**Kick-off: cordless robot for cleaning pool floors**

Our customer supplies pool equipment under its own label to a large chain of garden stores. The chain reopens the price every year, so this must be a cheap product that stays cheap to build. Plan for 30,000 a year.

The users own small and middle-sized family pools. They want to drop the robot in, leave it, and fish it out with the pole they already have.

What it must do:

- Clean floors of pools 3 to 12 m long and up to 2 m deep, with slopes up to 12°, at 15 m/min or more. It turns back at walls by itself, with no setting for the pool's length.
- Run 70 minutes on a charge, at 28 W from a 7.4 V supply. It charges from the customer's present charger: 8.4 V, 1.5 A, 5.5 x 2.1 mm barrel plug.
- Keep back grit down to 0.2 mm and hold at least 1.5 litres of debris. It is emptied and rinsed without tools.
- Be sealed to IP68 at 2 m, in chlorinated water and full sun.
- Stop by itself when it is out of the water. No opening may let a child's finger, 8.6 mm thick, reach a moving blade.
- Hang from the customer's pole hook, a 10 mm rod with a 20 mm throat. Full of water, it loads the hook with 60 N.
- Fit a carton space of 450 x 350 x 200 mm and weigh no more than 3.5 kg dry.

We have an assembly hall, a test tank and a small machine shop. Our regular suppliers cover sheet metal, castings, turned parts, plastics, rubber, textiles, springs, circuit boards, motors and batteries.

**Design reasoning**

**1. What the brief loads**

- *Depth.* 2 m of water is 0.2 bar on everything sealed.
- *Drag.* A domed body 310 mm wide and 174 mm high shows about 0.034 m² to the water. At 0.3 m/s that is ½ x 1000 x 0.3² x 0.034 = 1.5 N, taking a drag coefficient of 1.
- *Energy.* 28 W for 70 minutes is 33 Wh.
- *Lifting.* 60 N at the hook.

**2. Drive by the pump's own jet**

The robot needs a pump anyway. Driven wheels would need grip: with 2.5 N of weight under water and a friction of 0.5 they pull 1.25 N, less than the drag. More ballast would cure that within 3.5 kg, but a pump plus a geared drive is still two motors and two shaft seals, with gears on top.

So the pump's outflow pushes the robot. The nozzle, 40 x 29 mm less its vanes, leaves about 830 mm². At 100 L/min the water leaves at 2.0 m/s, and 1.67 kg/s x 2.0 m/s gives about 3.3 N.

**3. Two pumps, one for each direction**

One pump with a diverter saves a motor, but the diverter needs its own drive through a sealed wall. Two equal pumps on one line, 113 mm above the floor, need only a switch in the electronics. A hinged flap shuts the idle outlet.

Each propeller takes 0.042 N m at 4,400 rpm, or 19 W, from a 540-size brushed motor that draws 28 W. The peak is 0.12 N m, at the board's 10 A limit. The propeller sits directly on the shaft, which runs in the motor's own bearings.

**4. Dirt below, clean water above**

A mesh bag on each outlet would be cheaper, but it would stand in the jet and spoil the thrust. Instead, water enters by two 20 x 96 mm slots in the bowl's floor, at about 0.4 m/s, past silicone flaps that keep the dirt in. It rises through a flat 180 µm filter that spans the bowl, then reaches the pumps.

The cover presses a grid onto an 8 mm sponge, squeezing it by 2 mm, which keeps the filter's frame on its seat. Two drains in the floor empty the bowl on lifting; a screen of the same gauze covers them.

**5. One dry housing, and steel to sink it**

Motors, battery and board share one round ABS cup with 3.5 mm walls, closed from below by a lid on a 155 x 3 mm O-ring. At 2 m the water presses the lid onto its ring with 0.02 MPa x 19,600 mm² = 390 N.

The battery has four 3.2 Ah cells, 47.4 Wh in all. A pack of 33.6 Wh would feed pump and electronics, 28.7 W together, for 70 minutes when new, but for only 56 once it had aged to 80% of its capacity. This one then still gives 79. It fits the same space, but costs more, and at 1.5 A it takes over 4 hours to charge instead of 3.

The housing's air would float the robot. Two steel plates of 30 x 68 x 20 mm, 0.64 kg together, lie low in welded pockets and leave about 2.5 N under water. They sit 16 mm off centre to balance the battery, which is 41 mm off on the other side. A key lets the cover go on one way only, so this trim holds.

**6. Steering without a steering motor**

Straight runs both ways would clean the same strip. The end wheels can rise 1 mm freely, so the robot rides on its side wheels, and the high jet tips it onto the leading end wheel. With the thrust some 36 mm above the drag, that is 0.12 N m, or 0.9 N on a wheel 130 mm out. The weight resists with 2.5 N x 130 mm = 0.33 N m.

The front fork is set at 3°: 130 / tan 3° gives an arc of 2.5 m radius ahead, while the straight rear fork leads in a line astern. For small or round pools an end fork is unclipped, turned round and put into a second slot, which adds 3°.

**7. Finding the wall**

A timer set for 12 m would waste three quarters of each pass in a 3 m pool. A bumper that pushes a switch needs another moving seal. Instead, a hollow PP tail floats upright, leans back with the drag of travel, and rises when the robot stops. A magnet in its root works two Hall sensors through the closed housing. Out of the water it lies down along the back, inside the carton length.

**8. Keeping fingers and air out**

Four vanes divide each nozzle into slots of about 7 mm. A ring on the seal cap leaves 7 mm at the propeller's inlet. Two stainless contacts reach below the lid's rim, where no bubble can cover them, and stop the motors in air.

**9. Making it at 30,000 a year**

- *Injection moulding* for nearly all plastic pieces. Thermoforming could make the dome's skin, but not its bosses, ribs and outlet openings in one step. Moulding asks for draft, even walls and cored thick places.
- *ASA* for dome and latches, which lie in the sun; *ABS* for bowl, housing, lid and ducts; *acetal* for forks, axle pins, hinge blocks, outlet flaps and propellers; *PP* for wheels, tail, filter frame, grid and handle.
- *Pressed silicone* for inlet and drain flaps, scrapers, button boot and charge cap.
- *Die cutting* for gauze, sponge and pads; *sawn, zinc-plated bar* for ballast; *cold heading* for the water contacts.
- *Bought:* motors, a 2S2P pack of 18650 cells (7.4 V, 47.4 Wh), shaft seals, O-rings, sealed charging socket, magnet, connectors, pins and screws, nearly all of them stainless.

**10. Wiring**

All leads stay inside the housing and none crosses a joint. Battery and motors use 10 A plugs, for 28 W / 7.4 V = 3.8 A. The charger's plug and the contacts' plug differ in size. Both motor sockets are wired alike, so a swapped plug cannot run a pump backward.

**11. Assembly**

1. Fit charging socket, lens, plunger, boot and button plate to the housing.
2. Screw in the board with its carrier, then the motors. Plug in the leads and lay in the battery.
3. Fit the O-ring and the lid with its contacts.
4. Push in the seal caps, test for leaks, then add propellers, clips and ducts.
5. Fit tail and latches to the dome, screw the dome to the sealed unit, and press in the charge cap.
6. Weld the ballast into the bowl. Add scrapers, drain flaps, screen, inlet flaps, handle, wheels and filter.
7. Join the halves and snap the latches shut.

*Service:* two latches free the cover, and the filter lifts out. Eight screws open the lid for the battery. The motors must come out before the board does.

**12. Check against the brief**

| Target | Verdict |
|---|---|
| 450 x 350 x 200 mm | Met: 400 x 310 x 174, tail lying |
| 3.5 kg dry | To be weighed; estimate 2.5 to 2.9 kg |
| 15 m/min | To be tested; estimate 18 |
| 12° slope | To be tested; the slope takes 2.5 N x sin 12° = 0.5 N of 3.3 N |
| Turning at walls, 3 to 12 m | To be tested; turning needs no setting, but a small or round pool may need a fork reset. That stays open: a 3 m pool must come clean as set, or the front fork's angle must change. Ahead, the 5 m circle can miss every wall of a wide pool, so the controller needs a time limit for each pass |
| 70 minutes at 28 W, 7.4 V | To be tested; 47.4 Wh / 28.7 W with the electronics is 99 minutes on a new pack, and 79 on one aged to 80% |
| Charger | Met: 5.5 x 2.1 mm socket on the crown, rated 3 A for 1.5 A; two cells in series charge to 8.4 V |
| 0.2 mm grit | To be tested; the gauze has 180 µm openings, but filter frame and drain screen seat without gaskets; a seat that lets grit by must get one |
| 1.5 L of debris | To be tested; estimate 1.7 |
| No tools for emptying | Met: two latches open by hand, and the filter lifts out |
| IP68 at 2 m | To be tested |
| Chlorine and sun | To be tested; handle and tail need a UV-stabilised PP, and acetal and the NBR shaft seals must first be checked against pool chlorine |
| Stop in air | To be tested |
| 8.6 mm finger | Met: slots of about 7 mm |
| 10 mm hook | Met: 12 mm clear beside the rim; the bar, 7 x 11.5 mm, fits the 20 mm throat |
| 60 N at the handle | To be tested |
| Cheap to build | Not costed; suppliers' prices at 30,000 a year are still to be added up |

Weak spots, of which I accept the first only if the cells' ageing data bear it out, while the last stays open:

- The reserve of run time lasts until the pack is down to 71% of its capacity, or 33.5 Wh. How many charges that takes must be read from the ageing data of the chosen cell before release.
- Over a fifth of the mass is ballast.
- The upright tail needs about 0.35 m of water.
- Ten seals guard one housing, so every unit gets a leak test.
- At 2 m the water pushes on the button with 2.4 N, close to the switch's 2.6 N; only the boot's stiffness and free travel add to that margin. A switch only a tenth soft gives way at 2.3 N, so a firmer switch or a smaller boot must be chosen. It must then be tested at 0.2 bar, with switches from the soft end of their tolerance.

design.py (build123d, millimetres) builds the pieces and their assembly, and ends with product, the parts list, where each made piece names the folder of its shop programs. Its other words: bodies: what moves as one, the first standing still; joins: how the copies of a body hold; joints: a tree, each at 0 in the pose drawn; after: joints that move first; holds_by: the pair that keeps a setting, or hand, or load; lifts_off: kept on by its weight, or free to be pulled out; stops: copies that meet at the end of a range; followers: pushed along until they touch; rolls: how it runs on the floor; cables: drawn only; order: each copy with the way it comes from, and how far; show: about six seconds of the product at work; comes_out: pulls right out; along: threaded on before the wire is fixed; limbs: a latch, tab or flap that bends as part of its piece; yearly: how many are made in a year; spec: the ratings, loads, sizes and flows of such a product; drives: what moves each axis. Part 1 of 3:

FILE: design.py
"""Cordless jet cleaner for pool floors: a ray-shaped cover with a sealed twin pump, latched onto a debris bowl on four free wheels."""
import math
from functools import cache

from build123d import *


# Moulding and fastening
DRAFT, RIB_DRAFT = 1, 0.6
RIB = 1.6
PILOT, SCREW_HOLE, BOSS = 2.3, 3.3, 6.6  # for 2.9 mm thread-forming screws
PILOT_DEPTH = 10.3
PIN, PIN_SEAT, PIN_SLIP, PIN_RUN = 3, 2.95, 3.15, 3.3  # pins, and their holes: pressed on a knurl, captive, running
GAP = 0.5  # seams

# Dome; rows are (half length, half width, height)
FULLNESS = 2.2  # of the plan's oval; 2 is an ellipse
SEAM_Z, DOME_WALL = 77, 2.8
UNDER_BEAD = [(175.8, 153.8, SEAM_Z), (177, 155, 80)]
BEAD = [UNDER_BEAD[1], (176.8, 154.7, 82.5), (176, 153.4, 85), (174.5, 151, 87)]
CROWN = [BEAD[3], (171, 139, 92.5), (167, 125, 99.5), (162, 110, 109), (156, 98, 120), (146, 87.5, 133), (128.5, 76, 146),
         (101.5, 62, 157), (71, 45.5, 165.5), (40, 26.5, 171), (18, 12, 173), (3, 2, 173.5)]
END_X, END_Z, END_LEAN = 128, 146, 22  # the slanted end faces start here
FRONT_SHELF, REAR_SHELF = (94, 90.5, 14), (99, 86, 20)  # height at the end face and at the rim, blend radius
FIN_ROOT, FIN_TURN = (-97, 106), 7
FIN_SIDE = [(-4, 85), (7.5, 122.5), (75, 111), (75, 85)]
FIN_THICK, FIN_LEAN, FIN_EDGE, FIN_PEAK = 17.5, 8, 2.5, 8
FIN_BLEND, END_BLEND = 4, 4
KEY_X, KEY_WIDTH, KEY_LAP = 161, 16, 10  # a blade in the dome lands on a post in the bowl if the cover is turned round
GROOVE_WIDTH, GROOVE_WALL = 20.4, 2.2
GROOVE_FLOOR = [(-40.5, 152.2), (-68, 152.2), (-85, 148.8), (-110, 142), (-150, 130.8)]

# Tail vane; rows are (x, middle height, half depth, half width)
TAIL_X, TAIL_Z, TAIL_SWING, TAIL_PIN_LENGTH = -53, 163, 131, 26  # it floats upright, and leans with the drag
KNUCKLE_R, TAIL_WIDTH, TAIL_WALL, TAIL_FULLNESS = 10, 18, 1.5, 2.5
TAIL = [(-55, 163, 9.5, 8), (-70, 160.6, 8, 8.2), (-85, 157.4, 7.9, 8.3), (-110, 150.9, 8.4, 8.4), (-133, 144.3, 8.7, 8.4), (-157, 138.5, 7.6, 8.2),
        (-181, 132.2, 6.2, 7.6), (-203, 126, 4.9, 6.4), (-214, 123.4, 3.6, 5)]
TAIL_TIP = [(-219, 122.5, 2.4, 3.6), (-221.5, 122.1, 1.4, 2.2), (-222.3, 122, 0.5, 0.8)]
TAIL_PEGS = [TAIL[3][:2], TAIL[6][:2]]
MAGNET_D, MAGNET_H, MAGNET_R, MAGNET_TURN = 6, 4, 3.5, 13  # it hangs lowest when the vane stands upright
CRADLE_BACK, CRADLE_BRIDGE, CRADLE_FRONT, CRADLE_SCREWS = -62, -39, -30.5, [(-34.7, 8), (-34.7, -8)]
CRADLE_Z, CRADLE_TOP, CRADLE_WIDTH, CRADLE_GAP = 158, (166.8, 171.4), 25.6, 19.2

# Latches, measured outward from the middle
LATCH_Y, LATCH_Z, LATCH_SWING, LATCH_FLEX = 114, 98.5, 68, 5.3  # hinge
LATCH_HALF, LATCH_TOP_Y, LATCH_MID, LATCH_DROP = 40, 125.5, (153, 82), 22.5
LATCH_SWEEP = 298  # radius of the rim's plan at the latch
LATCH_UNDER = [(148.5, 69), (143, 64)]
LIP_WIDTH, LIP_CORNER, LIP_RIB = 52, 8, 21
LIP = [(139.5, 65), (139.5, 59), (141.5, 53), (144, 53), (142, 59), (142, 65)]
ARM_X, ARM_THICK, ARM_HOOK, ARM_DEPTH, ARM_BACK = 10, 3, 13, 21, 5  # gooseneck arms
TOOTH_Y, TOOTH_ROOT, TOOTH_WIDTH, TOOTH_THICK = 128.7, 143, 36, 1.2  # spring tooth, which keeps the latch shut
CLAW_X, CLAW_THICK, CLAW_FOOT, CLAW_PLAY = 22.5, 3.6, 66, (0.2, -0.3)  # rigid claws, which carry the bowl
KEEPER = [(130.8, 70), (133.3, 71.5), (136.7, 76.5)]  # the ledge that it snaps under, its ramp and its lead-in
BLOCK_X, BLOCK_SCREW, BLOCK_DROP, BLOCK_THICK, BLOCK_EAR, LATCH_PIN_LENGTH = 12, 20, 6.5, 3.5, 4.4, 30
FINGER_Y, FINGER_THICK, FINGER_HIGH, FINGER_FLEX = (4.4, 17), 1.4, 2, 6.5  # the blocks' spring fingers, which keep the latch open
NOSE, ARM_BEVEL = [(0, 8.4), (-1.8, 6.4), (-0.6, FINGER_Y[0])], (0.6, 1.3)  # the nose reaches 1 into the arm's path; on the bevel it presses the latch onto its stop

# Bowl; rows as for the dome
BOWL_WALL, FLOOR_Z = 3, 12
BOWL = [(64, 76, FLOOR_Z), (95, 91, 16.5), (114, 101, 21.5), (126, 108, 27.5), (134, 114, 35), (144.5, 124, 48), (152, 130.5, 56),
        (158, 136, 63), (163, 141, 68), (170.5, 148.5, 73.5), (174.9, 152.9, SEAM_Z - 1)]
BOWL_LIP, LIP_TOP = (173.1, 151.1), 81  # locates the dome
DECK_Z, WELL_X, WELL_R, WELL_STEP = 70, 128, 26.5, 3  # wheel wells; the filter seals on their step
BAY = [(30, 108), (42, 126), (42, 175)]  # side well and latch bay
SOCKET_D, SOCKET_Z, STOP_Z = 15.2, 56, 57
INLET_X, INLET_WIDTH, INLET_LENGTH, INLET_Z, COLLAR = 36, 20, 96, 26, 2
STRIP_X, STRIP_PITCH, STRIP_THICK, FLAP_THICK, FLAP_SQUEEZE, FLAP_SWING = 19, 40, 2.5, 1.5, 0.25, 60
SCRAPER_X, SCRAPER_LENGTH, SCRAPER_Z, SCRAPER_PEGS = 12, 124, 3, (-56, -20, 20, 56)
DRAIN_Y, DRAIN_LENGTH, DRAIN_WIDTH, DRAIN_SWING, DRAIN_PEGS, PEG = 47, 26, 10, 15, (17, 26), 3.5
SCREEN_Z, SCREEN_OPENING, SCREEN_THICK, SCREEN_BARS, SCREEN_SCREW = 22, (13, 126), 2.5, (-32, 0, 32), 68  # gauze over the drains
# A litre of air in the housing would float the robot. Two steel plates, welded into pockets, leave it 2.5 N under water,
# twice what the jet's tipping moment takes, and, set off centre, trim the battery
BALLAST_X, BALLAST_Y, BALLAST_Z, BALLAST = 74, -16, 21.5, (30, 68, 20)
POCKET_PLAY, POCKET_WALL, POCKET_SPIGOT = 0.6, 2, 1.5

# Lifting handle
HANDLE_TIP, HANDLE_KNEE, HANDLE_TOP, HANDLE_FALL, HANDLE_DEPTH = -197, -173.5, 76.8, 12, 11.5
HANDLE_Y, HANDLE_BAR, HANDLE_CORNER, HANDLE_WEB = 42, 10, 20, 2.5
HANDLE_GRIP, HANDLE_BOW, HANDLE_LIP = 6.5, 170, 0.5  # the bowed cross bar leaves 15 clear to the rim
HANDLE_STEP = (-184, 5.5, 0.7)  # the step along its sides: start, height under the top, depth
HANDLE_SCREW, HANDLE_ROOT, HANDLE_SADDLE, HANDLE_TAB = -144, -148.5, -156, 4

# Wheels and forks; fork heights are from the axle
WHEEL_X, WHEEL_Y, WHEEL_R, WHEEL_WIDTH = 130, 125, 25, 14
WHEEL_RING, WHEEL_HOLE, WHEEL_HOLE_R, WHEEL_HOLES = 15.5, 8.6, 10.8, 5
AXLE, AXLE_TIP, AXLE_HEAD, HUB_WIDTH = 6, 5.2, 11, 15
CHEEK_WIDTH, CHEEK_IN, CHEEK_OUT = 23, 7.6, 10.6
PLATE_Z, PLATE_THICK, PLATE_LENGTH = 26.5, 3, 43
STEM, STEM_PLAY, STEM_TAPER, NECK, STEM_HEAD = 10, 0.2, 0.5, 6, 8.6
CLIP_Z, CLIP_THICK, CLIP_WIDTH, CLIP_LEG, CLIP_TAB = DECK_Z + BOWL_WALL + 0.1, 2.2, 13, 2.6, (15, 8)  # the tab's place and height
# Steering. Each fork's pin stands in a slot of the bowl, which fixes its angle. The end sockets are shorter by ROCK, so the robot rides on its
# side wheels, and the high jet tips it onto the leading wheel (0.9 N), which alone steers. As set, it runs ahead on an arc of 2.5 m radius
# and astern in a straight line, so each pass crosses new floor. A fork that is turned round takes its second slot
STOP_R, STOP_PIN, STOP_DEPTH, ROCK = 19, 3, 6, 1
STEER, STEER_STEP = (3, 0), 3  # to the left, at the front and the rear; the second slots add the step, for small or round pools

# Filter; its notches go round the wheel wells
FILTER, FILTER_CORNER = [(149, 16), (112, 86), (30, 131)], 7.5
FILTER_Z, FILTER_RIM, FILTER_WALL, FILTER_RING, FILTER_LEDGE = 62, 12, 2.5, 45, 8.5
FILTER_TOP = FILTER_Z + FILTER_RIM + FILTER_WALL
MESH_THICK, SPONGE_THICK, SPONGE_SQUEEZE = 0.3, 8, 2
PRESSERS, PRESSER_WIDTH = [(0, 0.5), (1, 0.1), (1, 0.7)], 10  # the dome's ribs on the rim: which side of FILTER, and how far along it
GRID_TAB = (16, 8)  # width and height

# Sealed housing
HOUSING_R, HOUSING_WALL, HOUSING_Z, HOUSING_TOP, SHOULDER = 74, 3.5, 85.5, 149, 14
ROOF_RIBS_X, ROOF_RIB_Y, ROOF_RIB_TOP = (-16, 10, 36), 26, 156  # against 2 m of water
FLANGE_R, FLANGE_TOP, LID_THICK, LID_RIB_TOP = 83.5, 91, 4, 92
LID_VENTS, LID_VENT_WIDTH = (62, 118, 242, 298), 6
MAIN_RING, MAIN_CORD, MAIN_GLAND = 155, 3, 2.25
LID_SCREW_R, LID_SCREW_ANGLES = 86, (30, 70, 110, 150, 210, 250, 290, 330)
MOUNT_R, MOUNT_ANGLES, ARM_WEB = 115, (50, 130, 230, 310), 2.8
BUTTON_X, BUTTON_D, BUTTON_TOP, BUTTON_STROKE, TOWER_TOP, TOWER_D = -16, 12.4, 174.3, 0.3, 161.5, 13.4
BUTTON_GAP, BUTTON_STOP = 1.1, 1  # free travel of the boot, and of the plunger to its stop
PLATE_SCREWS, BUTTON_PLATE, BOOT_SKIRT, BOOT_GLAND = [(BUTTON_X, 14.2), (BUTTON_X, -14.2)], 3, 4, 1.1
CLAMP_Z, LENS_X, LENS_D, LENS_TOP = 162.8, 10, 4, 173.3
JACK_AT, JACK_Z, JACK_THREAD, WELL_D, WELL_TOP = (-8, 36), 157, 8, 14, 164.5
STRAP_Z, STRAP_THICK, STRAP_LENGTH, STRAP_ANCHOR_Z, CAP_TAB = 169.5, 1.5, 28, 163.5, 11
CONTACTS, CONTACT_Z, CONTACT_LENGTH, CONTACT_GRIP, TOWER_WALL = [(-54, 30), (-42, 48)], 77.5, 19, 6, 2.25
SMALL_CORD, SMALL_GLAND, SMALL_SQUEEZE, BOOT_ROOF, JACK_NUT = 1.5, 2.1, 1.2, 1.2, 4

# Pumps, along their axis from the middle
PUMP_Z, MOTOR_X, SEAT_X, EAR_X, EAR_Y, PROP_X, DUCT_X = 113, 70, 73.5, 78.5, 32, 83, 88
MOTOR_D, MOTOR_LENGTH, MOTOR_PILOT, MOTOR_SCREWS, SHAFT, SHAFT_FLAT, SHAFT_LENGTH = 35.8, 50, 13, 25, 3.175, 2.8, 26  # 540-size motor
MOTOR_BAND, SADDLE_X, SADDLE_WIDTH, MOTOR_PLAY = (37.2, 14, 36), 26, 34, 0.1  # its flux ring: diameter, and from where to where behind the face
SEAL_D, SEAL_WIDTH, SEAL_Z, CAP_RING, CAP_CORD, CAP_GLAND, CAP_GLAND_LENGTH, CAP_COLLAR = 10, 5, 1.5, 34, 2, 1.55, 3, 4.7
LEAD_ANGLE, LEAD_ROUND, COLLAR_LEAD, SPIGOT_LEAD = 20, 0.3, 2, 0.7  # lead-ins for the cap's O-ring (ISO 3601-2): angle, edge radius and lengths
# At 4400 rpm and 0.042 N m the propeller moves about 100 L/min against 4 kPa; the jet gives 3.4 N, for 0.3 m/s
PROP_D, PROP_PITCH, PROP_HUB, PROP_LENGTH, PROP_STEP, BLADES, BLADE_Z, BLADE_THICK = 43.5, 28, 9, 11, 3, 3, 7.7, 1.3
CLIP_GROOVE, CLIP_SHEET, CLIP_PLAY = 2.3, 0.6, 0.2  # DIN 6799 E-clip
BLADE_CHORDS = [(3, 6), (9, 11), (15, 16), (23, 19)]  # radius, chord
SHROUD_R, SHROUD_LENGTH, DUCT_WALL, EAR_THICK, SPIGOT = 22.7, 12, 2.4, 2.2, 0.8
MOUTH, MOUTH_FULLNESS, HOOD, NOZZLE, NOZZLE_DROP = (24.3, 20.4), 2.5, 6, (20, 14.6), 2
VANES, VANE_THICK, VANE_DEPTH = (-12.3, -4.1, 4.1, 12.3), 1, 10  # slots of 7 keep a child's finger (8.6) from the propeller
GUARD_R, GUARD_THICK, GUARD_SPOKES = (23, 25.5), 2.5, (36, 180, 324)  # so does this ring, which leaves 7 at the duct's inlet
SILL_X, SILL_Z = 148.6, (98.8, 90.5)  # closes the rear shelf up to its duct
OUTLET_PIN, OUTLET_PIN_LENGTH, OUTLET_PIN_Z, OUTLET_PIN_BACK, OUTLET_SWING, FLAP_LAP = 2, 36, 15, 3.2, 60, 0.9

# Board, carrier and battery
BOARD = [(-63, -14), (-36, -44), (36, -44), (53, -14), (53, 34), (-53, 34), (-63, 14)]
BOARD_Z, BOARD_THICK, CARRIER_Z, CARRIER_THICK, CARRIER_RIM = 138, 1.6, 133.4, 2, 2.1
BOARD_SCREWS = [(-44, 17), (44, 17), (-30, -34), (30, -34)]
VH_PITCH = 3.96  # JST VH
XH, PH = (2.5, 7.4, 5.75, 7, 0.9), (2, 5.9, 4.5, 6, 0.65)  # JST XH and PH, two poles: pitch, length, width, height, pin
BATTERY_SOCKET, MOTOR_SOCKETS, CHARGE_SOCKET, SENSE_SOCKET = (0, -35), [(15, -35), (-15, -35)], (46, 28), (-46, 28)
SWITCH_HEIGHT, HALL_SPREAD = 5, 14
BATTERY, BATTERY_Y, BATTERY_Z, PAD = (67, 37.4, 37.4), 41.2, 94, (56, 28, 3)  # four 18650 cells

ALONG_X, ALONG_Y = Plane.YZ, Plane.ZX  # planes whose own z is the product's x or y


def tan(degrees):
    return math.tan(math.radians(degrees))


def polar(r, degrees):
    return r * math.cos(math.radians(degrees)), r * math.sin(math.radians(degrees))


def outline(points, radius=0, grow=0):
    """A polygon with rounded corners, grown or shrunk all round."""
    with BuildSketch() as shape:
        with BuildLine():
            Polyline(*points, close=True)
        make_face()
        if radius:
            fillet(shape.vertices(), radius)
        if grow:
            offset(amount=grow)
    return shape.sketch


def oblong(x0, x1, y0, y1, radius=0):
    return outline([(x0, y0), (x1, y0), (x1, y1), (x0, y1)], radius)


def prism(sketch, z0, z1, plane=Plane.XY):
    return Solid.extrude(sketch.face(), (0, 0, z1 - z0)).moved(plane.location * Pos(0, 0, z0))


def drafted(sketch, z0, z1, draft=DRAFT, plane=Plane.XY):
    """The sketch at z0, narrowing toward z1."""
    solid = Solid.extrude_taper(sketch.face(), (0, 0, abs(z1 - z0)), draft)
    return (solid if z1 > z0 else solid.mirror(Plane.XY)).moved(plane.location * Pos(0, 0, z0))


def post(d, z0, z1, draft=DRAFT, at=(0, 0), plane=Plane.XY):
    """A round boss or hole of diameter d at z0, narrowing toward z1."""
    height, base = abs(z1 - z0), Plane((*at, z0), x_dir=(1, 0, 0), z_dir=(0, 0, z1 - z0))
    solid = Solid.make_cone(d / 2, d / 2 - height * tan(draft), height, base) if draft else Solid.make_cylinder(d / 2, height, base)
    return solid.moved(plane.location)


def rod(d, z0, z1, at=(0, 0), plane=Plane.XY):
    return post(d, z0, z1, 0, at, plane)


def pilot(mouth, way, at, depth=PILOT_DEPTH):
    """A drafted blind hole for a screw; way 1 runs up from its mouth, -1 down."""
    return post(PILOT + 0.1, mouth, mouth + way * depth, RIB_DRAFT, at)


def rib(a, b, root, tip, thick=RIB):
    """A drafted rib from a to b in plan; thick is measured at its tip."""
    half = thick / 2 + abs(tip - root) * tan(RIB_DRAFT)
    place = Pos(*a) * Rot(0, 0, math.degrees(math.atan2(b[1] - a[1], b[0] - a[0])))
    return drafted(oblong(0, math.dist(a, b), -half, half), root, tip, RIB_DRAFT).moved(place)


def across(points, y0, y1):
    """A side profile (x, z), extruded across the robot."""
    return prism(outline(points), -y0, -y1, Plane.XZ)


def turned(points, lead_in=()):
    """A profile (r, z), revolved about z; the corners of its lead-in are rounded."""
    with BuildPart() as body:
        with BuildSketch(Plane.XZ) as profile:
            add(outline(points))
            if lead_in:
                fillet([profile.vertices().sort_by_distance(corner)[0] for corner in lead_in], LEAD_ROUND)
        revolve()
    return body.part


def oval(a, b, plane, n=FULLNESS):
    """A full oval with half axes a and b, as two arcs."""
    arcs = []
    for side in (1, -1):
        ways = [polar(side, k * 180 / 16) for k in range(17)]
        points = [Vector(a * c, b * s) / (abs(c) ** n + abs(s) ** n) ** (1 / n) for c, s in ways]
        step = side * b * math.pi / 16
        arcs.append(Edge.make_spline(points, [(0, step), (0, -step)], parameters=list(range(17)), scale=False))
    return Wire(arcs).moved(plane.location)


def levels(rows):
    return [oval(a, b, Plane.XY.offset(z)) for a, b, z in rows]


def skin(*bands):
    """A solid from bands of ovals: smooth within a band, creased between two."""
    sides = [face for band in bands for face in Shell.make_loft(band).faces()]
    return Solid(Shell([Face(bands[0][0]), *sides, Face(bands[-1][-1])])).fix()


def faired(rows, wall, count=24):
    """Rows at even steps on a smooth curve through the given ones, moved inward by wall."""
    curve, out = Edge.make_spline(rows), []
    for k in range(count):
        (a, b, z), (da, db, dz) = curve.position_at(k / (count - 1)), curve.tangent_at(k / (count - 1))
        slopes = [math.atan2(max(dz, 1e-3), abs(run)) for run in (da, db)]
        drop = wall * math.cos(min(slopes))
        a, b = (size - (wall - drop * math.cos(slope)) / math.sin(slope) for size, slope in zip((a, b), slopes))
        out.append((a, b, z + math.copysign(drop, rows[-1][0] - rows[0][0])))
    return out


def both_ends(*solids):
    """The solids, and the same turned half round about z."""
    return [solid.rotate(Axis.Z, turn) for turn in (0, 180) for solid in solids]


def clipped(solids, limit):
    """What lies of the solids within limit."""
    first, *others = solids
    return list(((Compound(first.fuse(*others).solids()) if others else first) & limit).solids())


# ---------------------------------------------------------------- cover
MOUNTS = [polar(MOUNT_R, angle) for angle in MOUNT_ANGLES]
STRAP_AT = (JACK_AT[0] + STRAP_LENGTH, JACK_AT[1])
BLOCK_SCREWS = [(side * BLOCK_SCREW, end * LATCH_Y) for end in (1, -1) for side in (1, -1)]


def end_x(z):
    return END_X + (END_Z - z) * tan(END_LEAN)


@cache
def dome_skin(wall):
    """The dome's plain form, wall under its surface."""
    crown = faired(CROWN, wall)
    if not wall:
        return skin(levels(UNDER_BEAD), levels(BEAD), levels(crown))
    a, b = (size - 0.8 * wall for size in UNDER_BEAD[0][:2])
    foot, knee = (a, b, SEAM_Z - 1), (a - 0.2, b - 0.2, LIP_TOP + 2)
    return skin(levels([foot, knee]), levels([knee, crown[0]]), levels(crown))


def end_cut(shelf, wall):
    """What is cut off the hump to give an end face and the shelf under it."""
    corner_z, rim_z, blend = shelf
    rim_x, top = BEAD[-1][0], CROWN[-1][2] + 10
    corner = Vector(end_x(corner_z), corner_z)
    far = corner + (Vector(rim_x, rim_z) - corner) * 1.6
    with BuildSketch() as cut:
        add(outline([(end_x(top), top), corner, far, (far.X, top)]))
        fillet(cut.vertices().sort_by_distance(corner)[0], blend)
        if wall:
            offset(amount=wall)
    return prism(cut.sketch, -LATCH_Y, LATCH_Y, Plane.XZ)


def fin(wall):
    """The fin on the far flank."""
    foot, top, half = FIN_SIDE[0][1], FIN_SIDE[1][1], FIN_THICK / 2 - wall
    tip = half - (top - foot) * tan(FIN_LEAN)
    with BuildSketch() as side:
        add(outline(FIN_SIDE, grow=-wall))
        fillet(side.vertices().sort_by(Axis.Y)[-1], FIN_PEAK - wall)
    with BuildPart() as blade:
        add(prism(side.sketch, -FIN_THICK, FIN_THICK, Plane.XZ))
        add(prism(outline([(-half, foot), (half, foot), (tip, top), (-tip, top)]), -FIN_THICK, 2 * FIN_SIDE[2][0], ALONG_X), mode=Mode.INTERSECT)
        ridges = [edge for edge in blade.edges() if abs(edge.center().Y) > 0.1 and edge.center().Z > foot + wall + 1 and edge.center().X < FIN_SIDE[2][0] - wall - 1]
        fillet(ridges, max(FIN_EDGE - wall, 1.3))
    return blade.part.moved(Pos(*FIN_ROOT) * Rot(0, 0, -FIN_TURN))


def tail_groove(wall):
    """The groove that the tail lies in, and the pocket for its cradle."""
    top, low = CROWN[-1][2] + 5, GROOVE_FLOOR[-1][1] - 5
    (front, _), (back, _) = GROOVE_FLOOR[0], GROOVE_FLOOR[-1]
    half = GROOVE_WIDTH / 2 + wall + (top - low) * tan(RIB_DRAFT)
    pocket = TAIL_PIN_LENGTH / 2 + wall + GAP
    floor = [(front + 5, GROOVE_FLOOR[0][1] - wall), *((x, z - wall) for x, z in GROOVE_FLOOR[1:])]
    with BuildPart() as groove:
        add(drafted(oblong(back, front + wall, -half, half, 1 + wall), top, low, RIB_DRAFT))
        add(across([*floor, (back, top), (front + 5, top)], -2 * half, 2 * half), mode=Mode.INTERSECT)
        add(drafted(oblong(CRADLE_BACK - GAP - wall, CRADLE_FRONT + GAP + wall, -pocket, pocket, 2 + wall), top, CRADLE_Z - wall, RIB_DRAFT))
    return groove.part


@cache
def dome_body(wall):
    """The dome as a solid, wall under its surface."""
    with BuildPart() as body:
        add(dome_skin(wall))
        add([fin(wall), fin(wall).mirror(Plane.XZ)])
        fillet(body.edges(Select.NEW), FIN_BLEND)
        add([end_cut(FRONT_SHELF, wall), end_cut(REAR_SHELF, wall).rotate(Axis.Z, 180)], mode=Mode.SUBTRACT)
        if not wall:
            fillet([edge for edge in body.edges().filter_by(GeomType.BSPLINE) if edge.bounding_box().min.X > END_X - 1], END_BLEND)
        add(tail_groove(min(wall, GROOVE_WALL)), mode=Mode.SUBTRACT)
    return body.part


def latch_plan(grow):
    """The latch's oval as seen from above."""
    with BuildSketch() as plan:
        with Locations((0, LATCH_MID[0])):
            Ellipse(LATCH_HALF + grow, LATCH_MID[0] - LATCH_TOP_Y + grow)
    return plan.sketch


def bay_plan(grow):
    return outline([*BAY, *((-x, y) for x, y in reversed(BAY))], 10, grow)


def outlet_window(x0, x1):
    """The opening that a jet leaves by; it widens outward."""
    a, b = (size - 1.5 for size in MOUTH)
    planes = [ALONG_X.offset(x).shift_origin((x, 0, PUMP_Z)) for x in (x0, x1)]
    grown = [(x - end_x(PUMP_Z)) * tan(DRAFT) for x in (x0, x1)]
    return skin([oval(a + grow, b + grow, plane, MOUTH_FULLNESS) for grow, plane in zip(grown, planes)])


def dome_holes():
    """Openings for button, lens and charging well, whose gaps let the air out, and for the cap's strap and the cradle's screws."""
    top = CROWN[-1][2] + 5
    return [post(BUTTON_D + 1.4, top, CLAMP_Z - 1, at=(BUTTON_X, 0)), post(LENS_D + 1.4, top, CLAMP_Z - 1, at=(LENS_X, 0)),
            post(WELL_D + 5.6, top, JACK_Z, at=JACK_AT), post(PEG, STRAP_ANCHOR_Z, top, -RIB_DRAFT, STRAP_AT),
            *(rod(SCREW_HOLE, CRADLE_Z - 5, CRADLE_Z + 1, at) for at in CRADLE_SCREWS)]


def pressers():
    """Twelve ribs that stand across the filter's rim and hold it on its seat against the flow."""
    ribs = []
    for side, share in PRESSERS:
        start, end = (Vector(corner) for corner in FILTER[side:side + 2])
        spot, inward = start + (end - start) * share, (end - start).normalized().rotate(Axis.Z, 90)
        a, b = (spot + inward * (FILTER_WALL + way * PRESSER_WIDTH / 2) for way in (1, -1))
        ribs += [rib((a.X, hand * a.Y), (b.X, hand * b.Y), END_Z - 10, FILTER_TOP, 1.1) for hand in (1, -1)]
    return both_ends(*ribs)


def make_dome(outlets=True):
    middle = dome_skin(DOME_WALL / 2)
    with BuildPart() as dome:
        add(dome_body(0))
        add(dome_body(DOME_WALL), mode=Mode.SUBTRACT)
        add(both_ends(prism(latch_plan(GAP), SEAM_Z - 1, PUMP_Z)), mode=Mode.SUBTRACT)
        # Walls that close the latch bays off from the suction side
        bay = drafted(bay_plan(3), PUMP_Z + 5, SEAM_Z, RIB_DRAFT).cut(drafted(bay_plan(0.6), SEAM_Z - 1, PUMP_Z + 6, RIB_DRAFT))
        add(both_ends(*clipped([bay], middle)))
        # Bosses for the pump unit and the hinge blocks, and the rear outlet's sill
        bosses = [post(BOSS + 0.8, PUMP_Z + 15, FLANGE_TOP, RIB_DRAFT, at) for at in MOUNTS]
        bosses += [post(BOSS, PUMP_Z, LATCH_Z - BLOCK_DROP, RIB_DRAFT, at) for at in BLOCK_SCREWS]
        bosses += [rib(polar(MOUNT_R + 2, angle), polar(MOUNT_R + 24, angle), PUMP_Z + 10, FLANGE_TOP + 8, 1.2) for angle in MOUNT_ANGLES]
        add(clipped(bosses, middle) + [rib((-SILL_X, -MOUTH[0]), (-SILL_X, MOUTH[0]), *SILL_Z)])
        # The ribs on the filter, the key's blade, and the anchor of the cap's strap
        add(clipped(pressers() + [post(PEG + 3.4, STRAP_Z, STRAP_ANCHOR_Z, at=STRAP_AT)], middle))
        add(rib((KEY_X - 4, 0), (KEY_X + 4, 0), FRONT_SHELF[1] + 0.4, SEAM_Z, 1.4))
        holes = [pilot(FLANGE_TOP, 1, at, PUMP_Z + 2 - FLANGE_TOP) for at in MOUNTS]
        holes += [pilot(LATCH_Z - BLOCK_DROP, 1, at) for at in BLOCK_SCREWS]
        add(holes + dome_holes(), mode=Mode.SUBTRACT)
        if outlets:
            add(both_ends(outlet_window(END_X - 6, END_X + 40)), mode=Mode.SUBTRACT)
    return dome.part


def latch_form(wall):
    """The rim's section at the latch, wall under its surface, swept along the rim; the origin is on the hinge."""
    here = lambda y, z: (y - LATCH_Y, z - LATCH_Z)
    flare = [here(b, z) for _, b, z in faired(CROWN, wall)[:4]]
    bead = [here(b - wall, z - wall * (z - BEAD[0][2]) / 8) for _, b, z in BEAD[:3]]
    under = [here(y - 0.8 * wall, z + 0.6 * wall) for y, z in [UNDER_BEAD[0][1:], *LATCH_UNDER]]
    centre = BEAD[0][1] - LATCH_SWEEP - LATCH_Y
    with BuildPart() as form:
        with BuildSketch(ALONG_X):
            with BuildLine():
                Spline(*flare)
                ThreePointArc(flare[0], bead[1], under[0])
                ThreePointArc(*under)
                Polyline(under[-1], (under[-1][0] - 3, under[-1][1] - 3), (-10 - wall, under[-1][1] - 3), (-10 - wall, flare[-1][1] + 2 * wall), flare[-1])
            make_face()
        revolve(axis=Axis((0, centre, 0), (0, 0, 1)), revolution_arc=24 + 2 * wall)
    return form.part.rotate(Axis((0, centre, 0), (0, 0, 1)), -12 - wall)


def latch_arm():
    """A gooseneck: the dome's edge swings through its hook."""
    rim = BEAD[0][1] - LATCH_Y
    with BuildSketch() as arm:
        add(outline([(-PIN, 0), (-ARM_BACK, -ARM_HOOK / 2), (-ARM_BACK, 4 - ARM_DEPTH), (-2, 0.5 - ARM_DEPTH), (rim - 2.8, -ARM_DEPTH), (rim - 1.5, -17), (rim - 5, -12.8),
                     (ARM_HOOK + 1.5, -1.5), (0, -1.5), (0, 0)]))
        with BuildSketch(mode=Mode.SUBTRACT):
            Circle(ARM_HOOK)
            add(oblong(2, ARM_HOOK + 1, -ARM_HOOK - 1, 0), mode=Mode.INTERSECT)
        Circle(PIN)
        Circle(PIN_RUN / 2, mode=Mode.SUBTRACT)
    return arm.sketch


def make_latch():
    here = lambda points: [(y - LATCH_Y, z - LATCH_Z) for y, z in points]
    lip_top, lip_foot, rim = LIP[0][1] - LATCH_Z, LIP[2][1] - LATCH_Z, BEAD[0][1] - LATCH_Y
    with BuildSketch(mode=Mode.PRIVATE) as front:
        with Locations((LATCH_MID[1] - LATCH_Z, 0)):
            Ellipse(LATCH_DROP, LATCH_HALF - 0.1)
            Rectangle(2 * LATCH_DROP, 2 * (LATCH_HALF - 0.1), align=(Align.MIN, Align.CENTER))
    with BuildPart() as latch:
        add(latch_form(0))
        add(latch_form(DOME_WALL), mode=Mode.SUBTRACT)
        add(prism(latch_plan(0).moved(Pos(0, -LATCH_Y)), lip_foot, 10).fuse(prism(oblong(-LATCH_HALF - 1, LATCH_HALF + 1, 0, rim + 5), lip_foot, SEAM_Z - LATCH_Z)), mode=Mode.INTERSECT)
        add(prism(oblong(-LATCH_HALF, LATCH_HALF, 0, rim + 5), LATCH_UNDER[-1][1] - LATCH_Z + 0.2, 10), mode=Mode.INTERSECT)
        add(prism(front.sketch, -15, rim + 5, ALONG_Y), mode=Mode.INTERSECT)
        # Finger lip with its middle rib
        lip = prism(outline(here(LIP)), -LIP_WIDTH, LIP_WIDTH, ALONG_X)
        add(clipped([lip], prism(oblong(lip_foot, lip_top + 2 * LIP_CORNER, -LIP_WIDTH / 2, LIP_WIDTH / 2, LIP_CORNER), 0, rim, ALONG_Y)))
        add(prism(outline(here([(141, 66), (145, 66), (143.6, 60), (141, 57)])), -LIP_RIB / 2, LIP_RIB / 2, ALONG_X))
        # Spring tooth, which snaps under the bowl's ledge and is notched round the fork's socket
        foot = DECK_Z - TOOTH_THICK
        tooth = [(TOOTH_Y, DECK_Z), (TOOTH_ROOT + 4, DECK_Z + 0.16), (TOOTH_ROOT + 2.5, foot - 0.16), (TOOTH_Y, foot)]
        wedge = drafted(oblong(lip_foot, 0, -TOOTH_WIDTH / 2, TOOTH_WIDTH / 2), rim, 0, DRAFT, ALONG_Y)
        add(clipped([prism(outline(here(tooth)), -LATCH_HALF, LATCH_HALF, ALONG_X)], wedge.cut(rod(SOCKET_D + 1.5, lip_foot, 0, (0, WHEEL_Y - LATCH_Y)))))
        # Claws, which follow the ledge's ramp
        (tip_y, tip_z), (heel_y, heel_z) = ((y + CLAW_PLAY[0], z + CLAW_PLAY[1]) for y, z in KEEPER[:2])
        claw = [(tip_y, tip_z), (heel_y, heel_z), (TOOTH_ROOT + 4.5, heel_z + 0.15), (TOOTH_ROOT, CLAW_FOOT), (tip_y, CLAW_FOOT + 0.15)]
        for x in (CLAW_X, -CLAW_X):
            blade = drafted(oblong(lip_foot, 0, x - CLAW_THICK / 2, x + CLAW_THICK / 2), TOOTH_ROOT + 5 - LATCH_Y, 0, RIB_DRAFT, ALONG_Y)
            add(prism(outline(here(claw)), -LATCH_HALF, LATCH_HALF, ALONG_X) & blade)
        # Gooseneck arms
        half = ARM_THICK / 2 + 0.2
        for x in (ARM_X, -ARM_X):
            blade = drafted(oblong(-2 * ARM_DEPTH, ARM_DEPTH, x - half, x + half), rim, -ARM_DEPTH, RIB_DRAFT, ALONG_Y)
            add(prism(latch_arm(), -LATCH_HALF, LATCH_HALF, ALONG_X) & blade)
        flank, (depth, width) = ARM_X + half - (rim + ARM_BACK) * tan(RIB_DRAFT), ARM_BEVEL
        bevel = prism(outline([(flank - 2 * depth, -ARM_BACK - width), (flank + depth, -ARM_BACK - width), (flank + depth, 2 * width - ARM_BACK)]), -ARM_DEPTH, 0)
        add([bevel, bevel.mirror(Plane.YZ)], mode=Mode.SUBTRACT)
    return latch.part


def block_seat(mouth):
    return rod(PIN_SLIP, mouth, LATCH_PIN_LENGTH / 2 - BLOCK_X + 0.3, plane=ALONG_X)


def make_hinge_block():
    # Holds one end of a latch pin in a blind hole under the dome. The gooseneck clicks past the nose of its finger, and then stays open
    foot, reach, (tip, root) = -BLOCK_DROP - BLOCK_THICK, BLOCK_SCREW - BLOCK_X, FINGER_Y
    slot, base = FINGER_THICK + 1.4, oblong(0, reach + BOSS / 2, -BOSS / 2, BOSS / 2, 1)
    with BuildPart() as block:
        add([drafted(base, foot + FINGER_HIGH, end, RIB_DRAFT) for end in (foot, -BLOCK_DROP)])
        add(drafted(oblong(0, BLOCK_EAR, -BOSS / 2, BOSS / 2, 1), -BLOCK_DROP, PIN, RIB_DRAFT))
        finger = [(FINGER_THICK, tip), (FINGER_THICK, root), (slot, root), (slot, 0), (slot + 3, 0), (slot + 3, root + 2.5), (0, root + 2.5), *NOSE]
        add(prism(outline(finger, 0.4), foot, foot + FINGER_HIGH))
        add([prism(outline([(side * 1.2, PIN), (side * BOSS, PIN), (side * BOSS, PIN + 1.2 - BOSS)]), -1, reach, ALONG_X) for side in (1, -1)], mode=Mode.SUBTRACT)
        add([block_seat(-1), rod(SCREW_HOLE, foot, 0, (reach, 0))], mode=Mode.SUBTRACT)
    return block.part


def make_hinge_block_left():
    with BuildPart() as block:
        add(make_hinge_block())
        mirror(about=Plane.XZ, mode=Mode.REPLACE)
    return block.part


@cache
def tail_body(wall):
    """The tail as a solid, wall under its surface; the origin is on its pivot."""
    rows = TAIL if wall else TAIL + TAIL_TIP
    rings = [oval(half_width - wall, half_depth - wall, ALONG_X.offset(x - TAIL_X).shift_origin((x - TAIL_X, 0, z - TAIL_Z)), TAIL_FULLNESS)
             for x, z, half_depth, half_width in rows]
    r, half = KNUCKLE_R - wall, TAIL_WIDTH / 2 - wall
    with BuildPart() as body:
        add([post(2 * r, 0, side * half, plane=ALONG_Y) for side in (1, -1)])
        fillet([edge for edge in body.edges().filter_by(GeomType.CIRCLE) if abs(edge.center().Y) > 1], 2 - wall)
        add(skin(rings))
    return body.part


def tail_half(side):
    """One shell of the hollow tail; the far one (side 1) has the pegs."""
    half, far = TAIL_WIDTH / 2, 2 * (TAIL_X - TAIL_TIP[-1][0])
    pegs = [(z - TAIL_Z, x - TAIL_X) for x, z in TAIL_PEGS]
    turn = Rot(0, -MAGNET_TURN, 0)
    with BuildPart() as shell:
        add(tail_body(0))
        add(tail_body(TAIL_WALL), mode=Mode.SUBTRACT)
        add(prism(oblong(-far, far, -far, far), 0, -side * TAIL_WIDTH, ALONG_Y), mode=Mode.SUBTRACT)
        # Hub, peg bosses and the magnet's nest
        inside = [post(PIN_RUN + 3.2, side * half, 0, plane=ALONG_Y), *(post(3.2 if side > 0 else 4.6, side * half, 0, at=at, plane=ALONG_Y) for at in pegs)]
        nest = [rib((z, MAGNET_R + 1), (z, KNUCKLE_R), side * half, 0, 1) for z in (-MAGNET_D / 2 - 0.7, MAGNET_D / 2 + 0.7)]
        nest.append(rib((0, 1), (0, KNUCKLE_R), side * half, side * (MAGNET_D / 2 + 0.1), 1))
        add(clipped(inside + [wall.moved(turn * ALONG_Y.location) for wall in nest], tail_body(TAIL_WALL / 2)))
        add(post(PIN_RUN, side * half, 0, -RIB_DRAFT, plane=ALONG_Y), mode=Mode.SUBTRACT)
        if side > 0:
            add([post(2, 0, -2.5, at=at, plane=ALONG_Y) for at in pegs])
        add([post(2.1, 0, -4, at=at, plane=ALONG_Y) for at in pegs], mode=Mode.SUBTRACT if side < 0 else Mode.PRIVATE)
    return shell.part


def make_tail_left():
    return tail_half(1)


def make_tail_right():
    return tail_half(-1)


def make_tail_cradle():
    # Carries the tail's pin, which the dome's pocket keeps in; its bridge is the forward stop. The origin is on the pivot
    back, bridge, front = (x - TAIL_X for x in (CRADLE_BACK, CRADLE_BRIDGE, CRADLE_FRONT))
    foot, (low, high), half = CRADLE_Z - TAIL_Z, (z - TAIL_Z for z in CRADLE_TOP), CRADLE_WIDTH / 2
    under = lambda drop: across([(back - 1, foot - 1), (front + 1, foot - 1), (front + 1, high - drop), (back - 1, low - drop)], -2 * half, 2 * half)
    with BuildPart() as cradle:
        add(drafted(oblong(back, front, -half, half, 2), foot, high, RIB_DRAFT))
        add(under(0), mode=Mode.INTERSECT)
        add(drafted(oblong(back - 5, bridge + 0.2, -CRADLE_GAP / 2 - 0.2, CRADLE_GAP / 2 + 0.2), high + 1, foot - 1, RIB_DRAFT), mode=Mode.SUBTRACT)
        pocket = CRADLE_SCREWS[0][1] - BOSS / 2
        add(clipped([drafted(oblong(bridge + 2, front - 2, -pocket, pocket), foot, high)], under(2)), mode=Mode.SUBTRACT)
        add([*(pilot(foot, 1, (x - TAIL_X, y)) for x, y in CRADLE_SCREWS), rod(PIN_SLIP, -2 * half, 2 * half, plane=ALONG_Y)], mode=Mode.SUBTRACT)
    return cradle.part


# ---------------------------------------------------------------- bowl, wheels and filter
STEMS = [(WHEEL_X, 0), (-WHEEL_X, 0), (0, WHEEL_Y), (0, -WHEEL_Y)]  # front, rear, far, near
FORK_TURNS = (180, 180, 0, 180)  # where each fork's pin points when its wheel runs straight
SLOTS = [[turn + angle, turn + 180 + angle + STEER_STEP] for turn, angle in zip(FORK_TURNS, STEER)] + [[turn] for turn in FORK_TURNS[2:]]
BALLAST_AT, POCKET_TOP = [(BALLAST_X, BALLAST_Y), (-BALLAST_X, BALLAST_Y)], BALLAST_Z + BALLAST[2] + POCKET_SPIGOT
SCREEN_SCREWS = [(0, SCREEN_SCREW), (0, -SCREEN_SCREW)]
STRIP_SCREWS = [(STRIP_X, k * STRIP_PITCH) for k in (-1, 0, 1)]


@cache
def bowl_skin(wall):
    """The bowl's plain form, wall under its surface."""
    rows = faired(BOWL, wall)
    if wall:
        a, b = (size + 1 - wall for size in BOWL_LIP)
        rows = [row for row in rows if row[0] < a - 2.5 and row[2] < SEAM_Z - 1.5] + [(a - 0.1, b - 0.1, SEAM_Z - 1 + wall / 4)]
        return skin(levels([(*rows[0][:2], FLOOR_Z + wall), *rows[1:]]), levels([rows[-1], (a + 0.1, b + 0.1, LIP_TOP + 1)]))
    return skin(levels(rows), levels([rows[-1], (*rows[-1][:2], SEAM_Z)]))


def wells(wall):
    """The pockets for the wheels, open below."""
    pockets = []
    for grow, top in ((wall, DECK_Z + wall), (wall + WELL_STEP, FILTER_Z - BOWL_WALL + wall)):
        pockets += [post(2 * (WELL_R + grow), top, 0, -DRAFT, (WELL_X, 0)), drafted(bay_plan(grow + top * tan(DRAFT)), 0, top)]
    return both_ends(*pockets)


@cache
def bowl_body(wall):
    with BuildPart() as body:
        add(bowl_skin(wall))
        add(wells(wall), mode=Mode.SUBTRACT)
    return body.part


def filter_plan(grow=0):
    """The filter's outline before it is notched."""
    half = FILTER + [(-x, y) for x, y in reversed(FILTER)]
    return outline(half + [(-x, -y) for x, y in half], 20, grow)


def inlet(grow=0):
    half_x, half_y = INLET_WIDTH / 2 + grow, INLET_LENGTH / 2 + grow
    return oblong(INLET_X - half_x, INLET_X + half_x, -half_y, half_y, 6 + grow)


def under_handle():
    """All that lies under the handle's bars."""
    low = lambda x: (x, HANDLE_TOP - HANDLE_DEPTH + (x - HANDLE_KNEE) * tan(HANDLE_FALL))
    tip, root = HANDLE_TIP - 5, HANDLE_ROOT + 1
    return across([low(tip), low(root), (root, FLOOR_Z), (tip, FLOOR_Z)], -2 * HANDLE_Y, 2 * HANDLE_Y)


def handle_slots():
    """The handle's bars lie on the floors of these slots."""
    half = HANDLE_BAR / 2 + 0.4
    return [drafted(oblong(HANDLE_TIP, HANDLE_ROOT + GAP, y - half, y + half), LIP_TOP + 2, FILTER_Z - 6, RIB_DRAFT).cut(under_handle()) for y in (HANDLE_Y, -HANDLE_Y)]


def stem_socket(slots):
    """A socket for a fork's stem, with a pair of ribs for its pin at each of these angles."""
    y = STOP_PIN / 2 + RIB / 2 + 0.1
    ribs = [rib((STEM / 2 + 1, side * y), (STOP_R + 3, side * y), DECK_Z + 1, STOP_Z) for side in (1, -1)]
    socket = post(SOCKET_D, DECK_Z + 2.5, SOCKET_Z + (ROCK if len(slots) > 1 else 0))
    return [socket, *(wall.rotate(Axis.Z, angle) for angle in slots for wall in ribs)]


def clip_rails():
    """They keep a stem clip from turning, and so its tab from under the latch."""
    y = CLIP_WIDTH / 2 + 0.3 + RIB / 2
    return [rib((-CLIP_TAB[0], side * y), (-STEM, side * y), CLIP_Z - 0.5, CLIP_Z + CLIP_THICK) for side in (1, -1)]


def centred(width, length, grow=0, radius=0):
    return oblong(-width / 2 - grow, width / 2 + grow, -length / 2 - grow, length / 2 + grow, radius)


def ballast_room(at):
    return drafted(centred(*BALLAST[:2], POCKET_PLAY, 0.5), POCKET_TOP, FLOOR_Z, RIB_DRAFT).moved(Pos(*at))


def ballast_pocket(at):
    """Its walls, and two ribs that the plate lies on."""
    (x, y), (width, length, _) = at, BALLAST
    walls = drafted(centred(width, length, POCKET_PLAY + POCKET_WALL + 0.1, POCKET_WALL + 0.5), FLOOR_Z, POCKET_TOP, RIB_DRAFT).moved(Pos(*at))
    return [walls.cut(ballast_room(at)), *(rib((x - width / 2 - 1, y + off), (x + width / 2 + 1, y + off), FLOOR_Z, BALLAST_Z) for off in (length / 3, -length / 3))]


def make_bowl():
    middle, floor, deck = bowl_body(BOWL_WALL / 2), FLOOR_Z + BOWL_WALL, DECK_Z + BOWL_WALL
    ledge_y, heel_y, edge_y = (y for y, _ in KEEPER)
    ramp = [(ledge_y, DECK_Z - 0.5), *KEEPER, (edge_y - 0.1, LIP_TOP), (2 * WHEEL_Y, LIP_TOP), (2 * WHEEL_Y, DECK_Z - 0.5)]
    with BuildPart() as bowl:
        add(bowl_body(0))
        # The lip that locates the dome
        add(skin(levels([(*BOWL_LIP, SEAM_Z - 0.5), (BOWL_LIP[0] - 0.1, BOWL_LIP[1] - 0.1, LIP_TOP)])))
        add(bowl_body(BOWL_WALL), mode=Mode.SUBTRACT)
        # Latch bays: a fence, and the ledge with its lead-in on the deck's edge
        fence = drafted(bay_plan(BOWL_WALL - 0.1), deck - 1, SEAM_Z)
        add(both_ends(*clipped([fence], bowl_skin(BOWL_WALL / 2))))
        add(both_ends(drafted(bay_plan(BOWL_WALL + 0.6), LIP_TOP + 2, SEAM_Z),
                      drafted(bay_plan(0.2), SEAM_Z + 1, deck) & prism(oblong(-WHEEL_X, WHEEL_X, 0, heel_y - 0.5), 0, LIP_TOP),
                      prism(bay_plan(-0.1), 0, LIP_TOP) & prism(outline(ramp), -WHEEL_X, WHEEL_X, ALONG_X)),
            mode=Mode.SUBTRACT)
        # Sockets for the forks, and rails for their clips
        add([solid.moved(Pos(*at)) for at, slots in zip(STEMS, SLOTS) for solid in stem_socket(slots)])
        add([rail.moved(Pos(*at) * Rot(0, 0, turn)) for at, turn in zip(STEMS, FORK_TURNS) for rail in clip_rails()])
        # The filter's seat, collars for inlets and drains, ballast pockets, the key's post, and bosses for strips, screen and handle
        seat = drafted(filter_plan(0.2), floor + 10, FILTER_Z, RIB_DRAFT).cut(drafted(filter_plan(-RIB - 0.2), FILTER_Z + 1, floor + 9, RIB_DRAFT))
        inside = [drafted(inlet(COLLAR + 0.2), FLOOR_Z, INLET_Z)]
        inside += [post(BOSS + 0.4, FLOOR_Z, INLET_Z, at=at) for at in STRIP_SCREWS]
        inside += [rib((x + 2, y), (INLET_X - INLET_WIDTH / 2, y), FLOOR_Z, INLET_Z - 0.5) for x, y in STRIP_SCREWS]
        bosses = [post(BOSS + 0.8, FILTER_Z - 12, HANDLE_TOP - HANDLE_TAB, at=(HANDLE_SCREW, y)) for y in (HANDLE_Y, -HANDLE_Y)]
        collar = drafted(centred(*SCREEN_OPENING, COLLAR, 4), FLOOR_Z, SCREEN_Z, RIB_DRAFT).cut(drafted(centred(*SCREEN_OPENING, 0, 2), SCREEN_Z, FLOOR_Z, RIB_DRAFT))
        bosses += [collar, *(post(BOSS + 0.4, FLOOR_Z, SCREEN_Z, at=at) for at in SCREEN_SCREWS), *(solid for at in BALLAST_AT for solid in ballast_pocket(at))]
        add(clipped([rib((-KEY_X, -KEY_WIDTH / 2), (-KEY_X, KEY_WIDTH / 2), FILTER_Z, SEAM_Z + 1, 2)], middle)
            + [rib((-KEY_X, -KEY_WIDTH / 2), (-KEY_X, KEY_WIDTH / 2), DECK_Z, SEAM_Z + KEY_LAP, 1.8)])
        add(both_ends(*clipped(inside, middle)) + clipped([seat, *bosses], middle))
        holes = [drafted(inlet(), FLOOR_Z - 1, INLET_Z + 1),
                 prism(oblong(-DRAIN_WIDTH / 2, DRAIN_WIDTH / 2, DRAIN_Y - DRAIN_LENGTH / 2, DRAIN_Y + DRAIN_LENGTH / 2, 3), FLOOR_Z, floor)]
        holes += [pilot(INLET_Z, -1, at) for at in STRIP_SCREWS]
        holes += [rod(PEG, FLOOR_Z, floor, at) for at in [(SCRAPER_X, y) for y in SCRAPER_PEGS] + [(0, y) for y in DRAIN_PEGS]]
        pilots = [pilot(HANDLE_TOP - HANDLE_TAB, -1, (HANDLE_SCREW, y)) for y in (HANDLE_Y, -HANDLE_Y)] + [pilot(SCREEN_Z, -1, at, 7.8) for at in SCREEN_SCREWS]
        bores = [post(STEM + STEM_PLAY, SOCKET_Z, deck + 1, STEM_TAPER, at) for at in STEMS]
        add(both_ends(*holes) + pilots + bores + handle_slots(), mode=Mode.SUBTRACT)
    return bowl.part

def handle_edge(inset, side_inset, corner):
    """What lies within a line of the loop, drawn in from its bowed end and from its sides."""
    half = HANDLE_Y + HANDLE_BAR / 2 - side_inset
    with BuildSketch() as plan:
        with Locations((HANDLE_TIP + HANDLE_LIP + HANDLE_BOW, 0)):
            Circle(HANDLE_BOW - inset)
        add(oblong(2 * HANDLE_TIP, HANDLE_SCREW + 20, -half, half), mode=Mode.INTERSECT)
        fillet(plan.vertices().group_by(Axis.X)[0], corner)
    return plan.sketch


def handle_plan(inset):
    """The handle's loop as seen from above."""
    with BuildSketch() as plan:
        add(handle_edge(inset, inset, HANDLE_CORNER - inset))
        add(handle_edge(HANDLE_GRIP - inset, HANDLE_BAR - inset, HANDLE_CORNER - HANDLE_GRIP - 1 + inset), mode=Mode.SUBTRACT)
        add(oblong(HANDLE_ROOT - inset, 0, -2 * HANDLE_Y, 2 * HANDLE_Y), mode=Mode.SUBTRACT)
    return plan.sketch


def under_handle_top(drop):
    """All that lies more than drop under the handle's top face."""
    tip, far = HANDLE_TIP - 30, HANDLE_SCREW + 30
    return across([(tip, 30), (far, 30), (far, HANDLE_TOP - drop), (HANDLE_KNEE, HANDLE_TOP - drop),
                   (tip, HANDLE_TOP - drop - (HANDLE_KNEE - tip) * tan(HANDLE_FALL))], -3 * HANDLE_Y, 3 * HANDLE_Y)


def make_handle():
    """A loop for the pool pole's hook."""
    tip, foot = HANDLE_TIP - 5, FILTER_Z - 5
    with BuildPart() as handle:
        add(drafted(handle_plan(0), HANDLE_TOP, foot, 1.5))
        lip = prism(handle_edge(-HANDLE_LIP, -HANDLE_LIP, HANDLE_CORNER + HANDLE_LIP), foot, HANDLE_TOP).cut(prism(handle_edge(1, 1, HANDLE_CORNER - 1), foot, HANDLE_TOP))
        add(lip.cut(under_handle_top(HANDLE_WEB)) & prism(oblong(tip, HANDLE_KNEE - 5, -2 * HANDLE_Y, 2 * HANDLE_Y), foot, HANDLE_TOP))
        for y in (HANDLE_Y, -HANDLE_Y):
            add(drafted(oblong(HANDLE_ROOT - 2, HANDLE_SCREW + 4, y - 4.5, y + 4.5, 1.5), HANDLE_TOP, HANDLE_TOP - HANDLE_TAB))
        add(under_handle_top(0), mode=Mode.INTERSECT)
        add(under_handle(), mode=Mode.SUBTRACT)
        start, drop, depth = HANDLE_STEP
        waist = drafted(handle_edge(depth, depth, HANDLE_CORNER - depth), HANDLE_TOP, foot, 1.5)
        add((prism(oblong(start, HANDLE_SADDLE - 4, -2 * HANDLE_Y, 2 * HANDLE_Y), foot, HANDLE_TOP) & under_handle_top(drop)).cut(waist), mode=Mode.SUBTRACT)
        # Cored from below, but for a wall across each bar where it lies on the bowl
        saddle = rib((HANDLE_SADDLE, -2 * HANDLE_Y), (HANDLE_SADDLE, 2 * HANDLE_Y), HANDLE_TOP, foot)
        add((drafted(handle_plan(2), foot, HANDLE_TOP) & under_handle_top(HANDLE_WEB)).cut(saddle), mode=Mode.SUBTRACT)
        add([rod(SCREW_HOLE, FILTER_Z, HANDLE_TOP, (HANDLE_SCREW, y)) for y in (HANDLE_Y, -HANDLE_Y)], mode=Mode.SUBTRACT)
    return handle.part


def make_wheel():
    """Its closed face looks along +z; the rim is cored from the back."""
    half, hub, bore, wall = WHEEL_WIDTH / 2, HUB_WIDTH / 2, AXLE / 2 + 0.12, 2.3
    with BuildPart() as wheel:
        with BuildSketch(Plane.XZ) as section:
            add(outline([(bore, 0), (bore + 0.08, -hub), (bore + wall, -hub), (bore + wall + 0.2, -1.2), (WHEEL_RING - 0.2, -1.2), (WHEEL_RING, -half),
                         (WHEEL_RING + wall - 0.2, -half), (WHEEL_RING + wall, half - wall), (WHEEL_R - wall - 0.3, half - wall), (WHEEL_R - wall - 0.1, -half),
                         (WHEEL_R - 0.15, -half), (WHEEL_R, 0), (WHEEL_R - 0.15, half), (WHEEL_RING, half), (WHEEL_RING - 0.2, 1.2),
                         (bore + wall + 0.2, 1.2), (bore + wall, hub), (bore + 0.08, hub)]))
            fillet(section.vertices().group_by(Axis.X)[-2], 1.2)
        revolve()
        spoke = rib((WHEEL_RING + 1, 0), (WHEEL_R - 1, 0), half - 1, 1 - half, 1.1)
        add([spoke.rotate(Axis.Z, (k + 0.5) * 360 / WHEEL_HOLES) for k in range(WHEEL_HOLES)])
        with PolarLocations(WHEEL_HOLE_R, WHEEL_HOLES):
            Cylinder(WHEEL_HOLE / 2, 4, mode=Mode.SUBTRACT)
    return wheel.part


def fork_gap(foot):
    """The room between the cheeks, down to foot."""
    top = PLATE_Z + 1
    splay = CHEEK_IN + (top - foot) * tan(RIB_DRAFT)
    return prism(outline([(-CHEEK_IN, top), (CHEEK_IN, top), (splay, foot), (-splay, foot)]), -CHEEK_WIDTH / 2, CHEEK_WIDTH / 2, ALONG_X)


def stem_core():
    step = CLIP_Z - WHEEL_R - 2.2
    return post(STEM - 4.4, PLATE_Z - 1, step).fuse(post(NECK - 3.4, step, step + 5.5))


def make_fork():
    """The origin is on the axle."""
    top, shoulder, pin, pin_top = PLATE_Z + PLATE_THICK, CLIP_Z - WHEEL_R, STOP_PIN / 2, STOP_Z + STOP_DEPTH - WHEEL_R
    neck, tip = shoulder + CLIP_THICK + 0.2, STEM / 2 - (CLIP_Z - SOCKET_Z) * tan(STEM_TAPER)
    with BuildPart() as fork:
        with BuildSketch(Plane.XZ):
            Circle(CHEEK_WIDTH / 2)
            Rectangle(CHEEK_WIDTH, PLATE_Z + 1, align=(Align.CENTER, Align.MIN))
        extrude(amount=CHEEK_OUT, both=True)
        add(fork_gap(-CHEEK_WIDTH), mode=Mode.SUBTRACT)
        # Top plate, thickest on the parting line
        with BuildSketch(mode=Mode.PRIVATE) as plate:
            SlotOverall(PLATE_LENGTH, 2 * CHEEK_OUT)
        lozenge = [(-CHEEK_OUT, PLATE_Z + 0.15), (0, PLATE_Z), (CHEEK_OUT, PLATE_Z + 0.15), (CHEEK_OUT, top - 0.15), (0, top), (-CHEEK_OUT, top - 0.15)]
        add(prism(plate.sketch, PLATE_Z, top) & prism(outline(lozenge), -PLATE_LENGTH, PLATE_LENGTH, ALONG_X))
        for side in (1, -1):
            add(prism(outline([(side * CHEEK_OUT, 7), (side * (CHEEK_OUT + 1.2), 10), (side * (CHEEK_OUT + 1.2), top - 0.5), (side * CHEEK_OUT, top - 0.5)]), -1, 1, ALONG_X))
        # Collar, stem with its grooved tip, and the index pin
        add(turned([(0, top - 1), (STEM / 2 + 1.5, top - 1), (STEM / 2 + 1.5, SOCKET_Z - WHEEL_R), (STEM / 2, SOCKET_Z - WHEEL_R), (tip, shoulder - 0.6),
                    (tip - 0.6, shoulder), (NECK / 2, shoulder), (NECK / 2, neck), (STEM_HEAD / 2, neck), (STEM_HEAD / 2, neck + 1.2),
                    (NECK / 2, neck + 2.4), (0, neck + 2.4)]))
        add(turned([(0, top - 1), (pin, top - 1), (pin, pin_top - 1), (pin - 0.6, pin_top), (0, pin_top)]).moved(Pos(STOP_R, 0)))
        add([stem_core(), rod(AXLE + 0.1, 0, CHEEK_WIDTH, plane=ALONG_Y), rod(AXLE_TIP + 0.1, 0, -CHEEK_WIDTH, plane=ALONG_Y)], mode=Mode.SUBTRACT)
    return fork.part


def axle_core(length=25):
    return post(2 + 2 * length * tan(0.5), -length, 0, 0.5)


def make_axle_pin():
    """Its split tip snaps through the far cheek."""
    grip, r, tip, step = 2 * CHEEK_OUT + 0.1, AXLE / 2, AXLE_TIP / 2, -CHEEK_OUT - CHEEK_IN
    with BuildPart() as pin:
        with BuildSketch(Plane.XZ):
            with BuildLine():
                Polyline((0, 2.4), (0, -grip - 2.6), (tip - 0.4, -grip - 2.6), (r, -grip - 0.5), (r, -grip), (tip, -grip), (tip, step), (r, step), (r, 0),
                         (AXLE_HEAD / 2, 0), (AXLE_HEAD / 2, 0.9))
                TangentArc((0, 2.4), (AXLE_HEAD / 2, 0.9), tangent=(1, 0))
            make_face()
        revolve()
        # Flats on the barb, the slit and the core
        add([prism(oblong(-AXLE, AXLE, side * (tip - 0.2), side * AXLE), -grip, -grip - 3) for side in (1, -1)], mode=Mode.SUBTRACT)
        add([prism(oblong(-0.6, 0.6, -AXLE, AXLE), 9 - grip, -grip - 3), axle_core()], mode=Mode.SUBTRACT)
    return pin.part


def make_stem_clip():
    # Its two long legs snap into the stem's groove; pinched by its tab, it comes off with about 10 N to turn the fork round
    throat, half, (tab_x, tab_high) = NECK / 2 - 0.35, CLIP_WIDTH / 2, CLIP_TAB
    with BuildPart() as clip:
        with BuildSketch():
            add(oblong(-tab_x - 1.5, 5, -half, half, 1.5))
            Circle(NECK / 2 + 0.05, mode=Mode.SUBTRACT)
            add(outline([(0, -throat), (2.5, -throat), (8, -throat - 2.5), (8, throat + 2.5), (2.5, throat), (0, throat)]), mode=Mode.SUBTRACT)
            for side in (1, -1):
                add(oblong(-10, -1.2, side * 1.2, side * (half - CLIP_LEG), 1), mode=Mode.SUBTRACT)
        extrude(amount=CLIP_THICK)
        add(rib((-tab_x, 1.5 - half), (-tab_x, half - 1.5), CLIP_THICK, CLIP_THICK + tab_high))
    return clip.part


def make_inlet_flap():
    # Its root is clamped and the rest bends up; the origin is under the middle screw
    root, tip, half = -BOSS / 2 - 1, INLET_X + INLET_WIDTH / 2 + COLLAR + 2 - STRIP_X, INLET_LENGTH / 2 + COLLAR + 1.5
    hinge, top = INLET_X - INLET_WIDTH / 2 - STRIP_X, FLAP_THICK
    with BuildPart() as flap:
        with BuildSketch() as plan:
            add(oblong(root, tip, -half, half))
            fillet(plan.vertices().group_by(Axis.X)[-1], 12)
            with Locations(*[(0, y) for _, y in STRIP_SCREWS]):
                Circle(2.8, mode=Mode.SUBTRACT)
        extrude(amount=top)
        add([rib((hinge + 5, y), (tip - 3, y), top, top + 2) for y in range(-36, 37, 18)] + [rib((tip - 3.5, -38), (tip - 3.5, 38), top, top + 1.9)])
    return flap.part
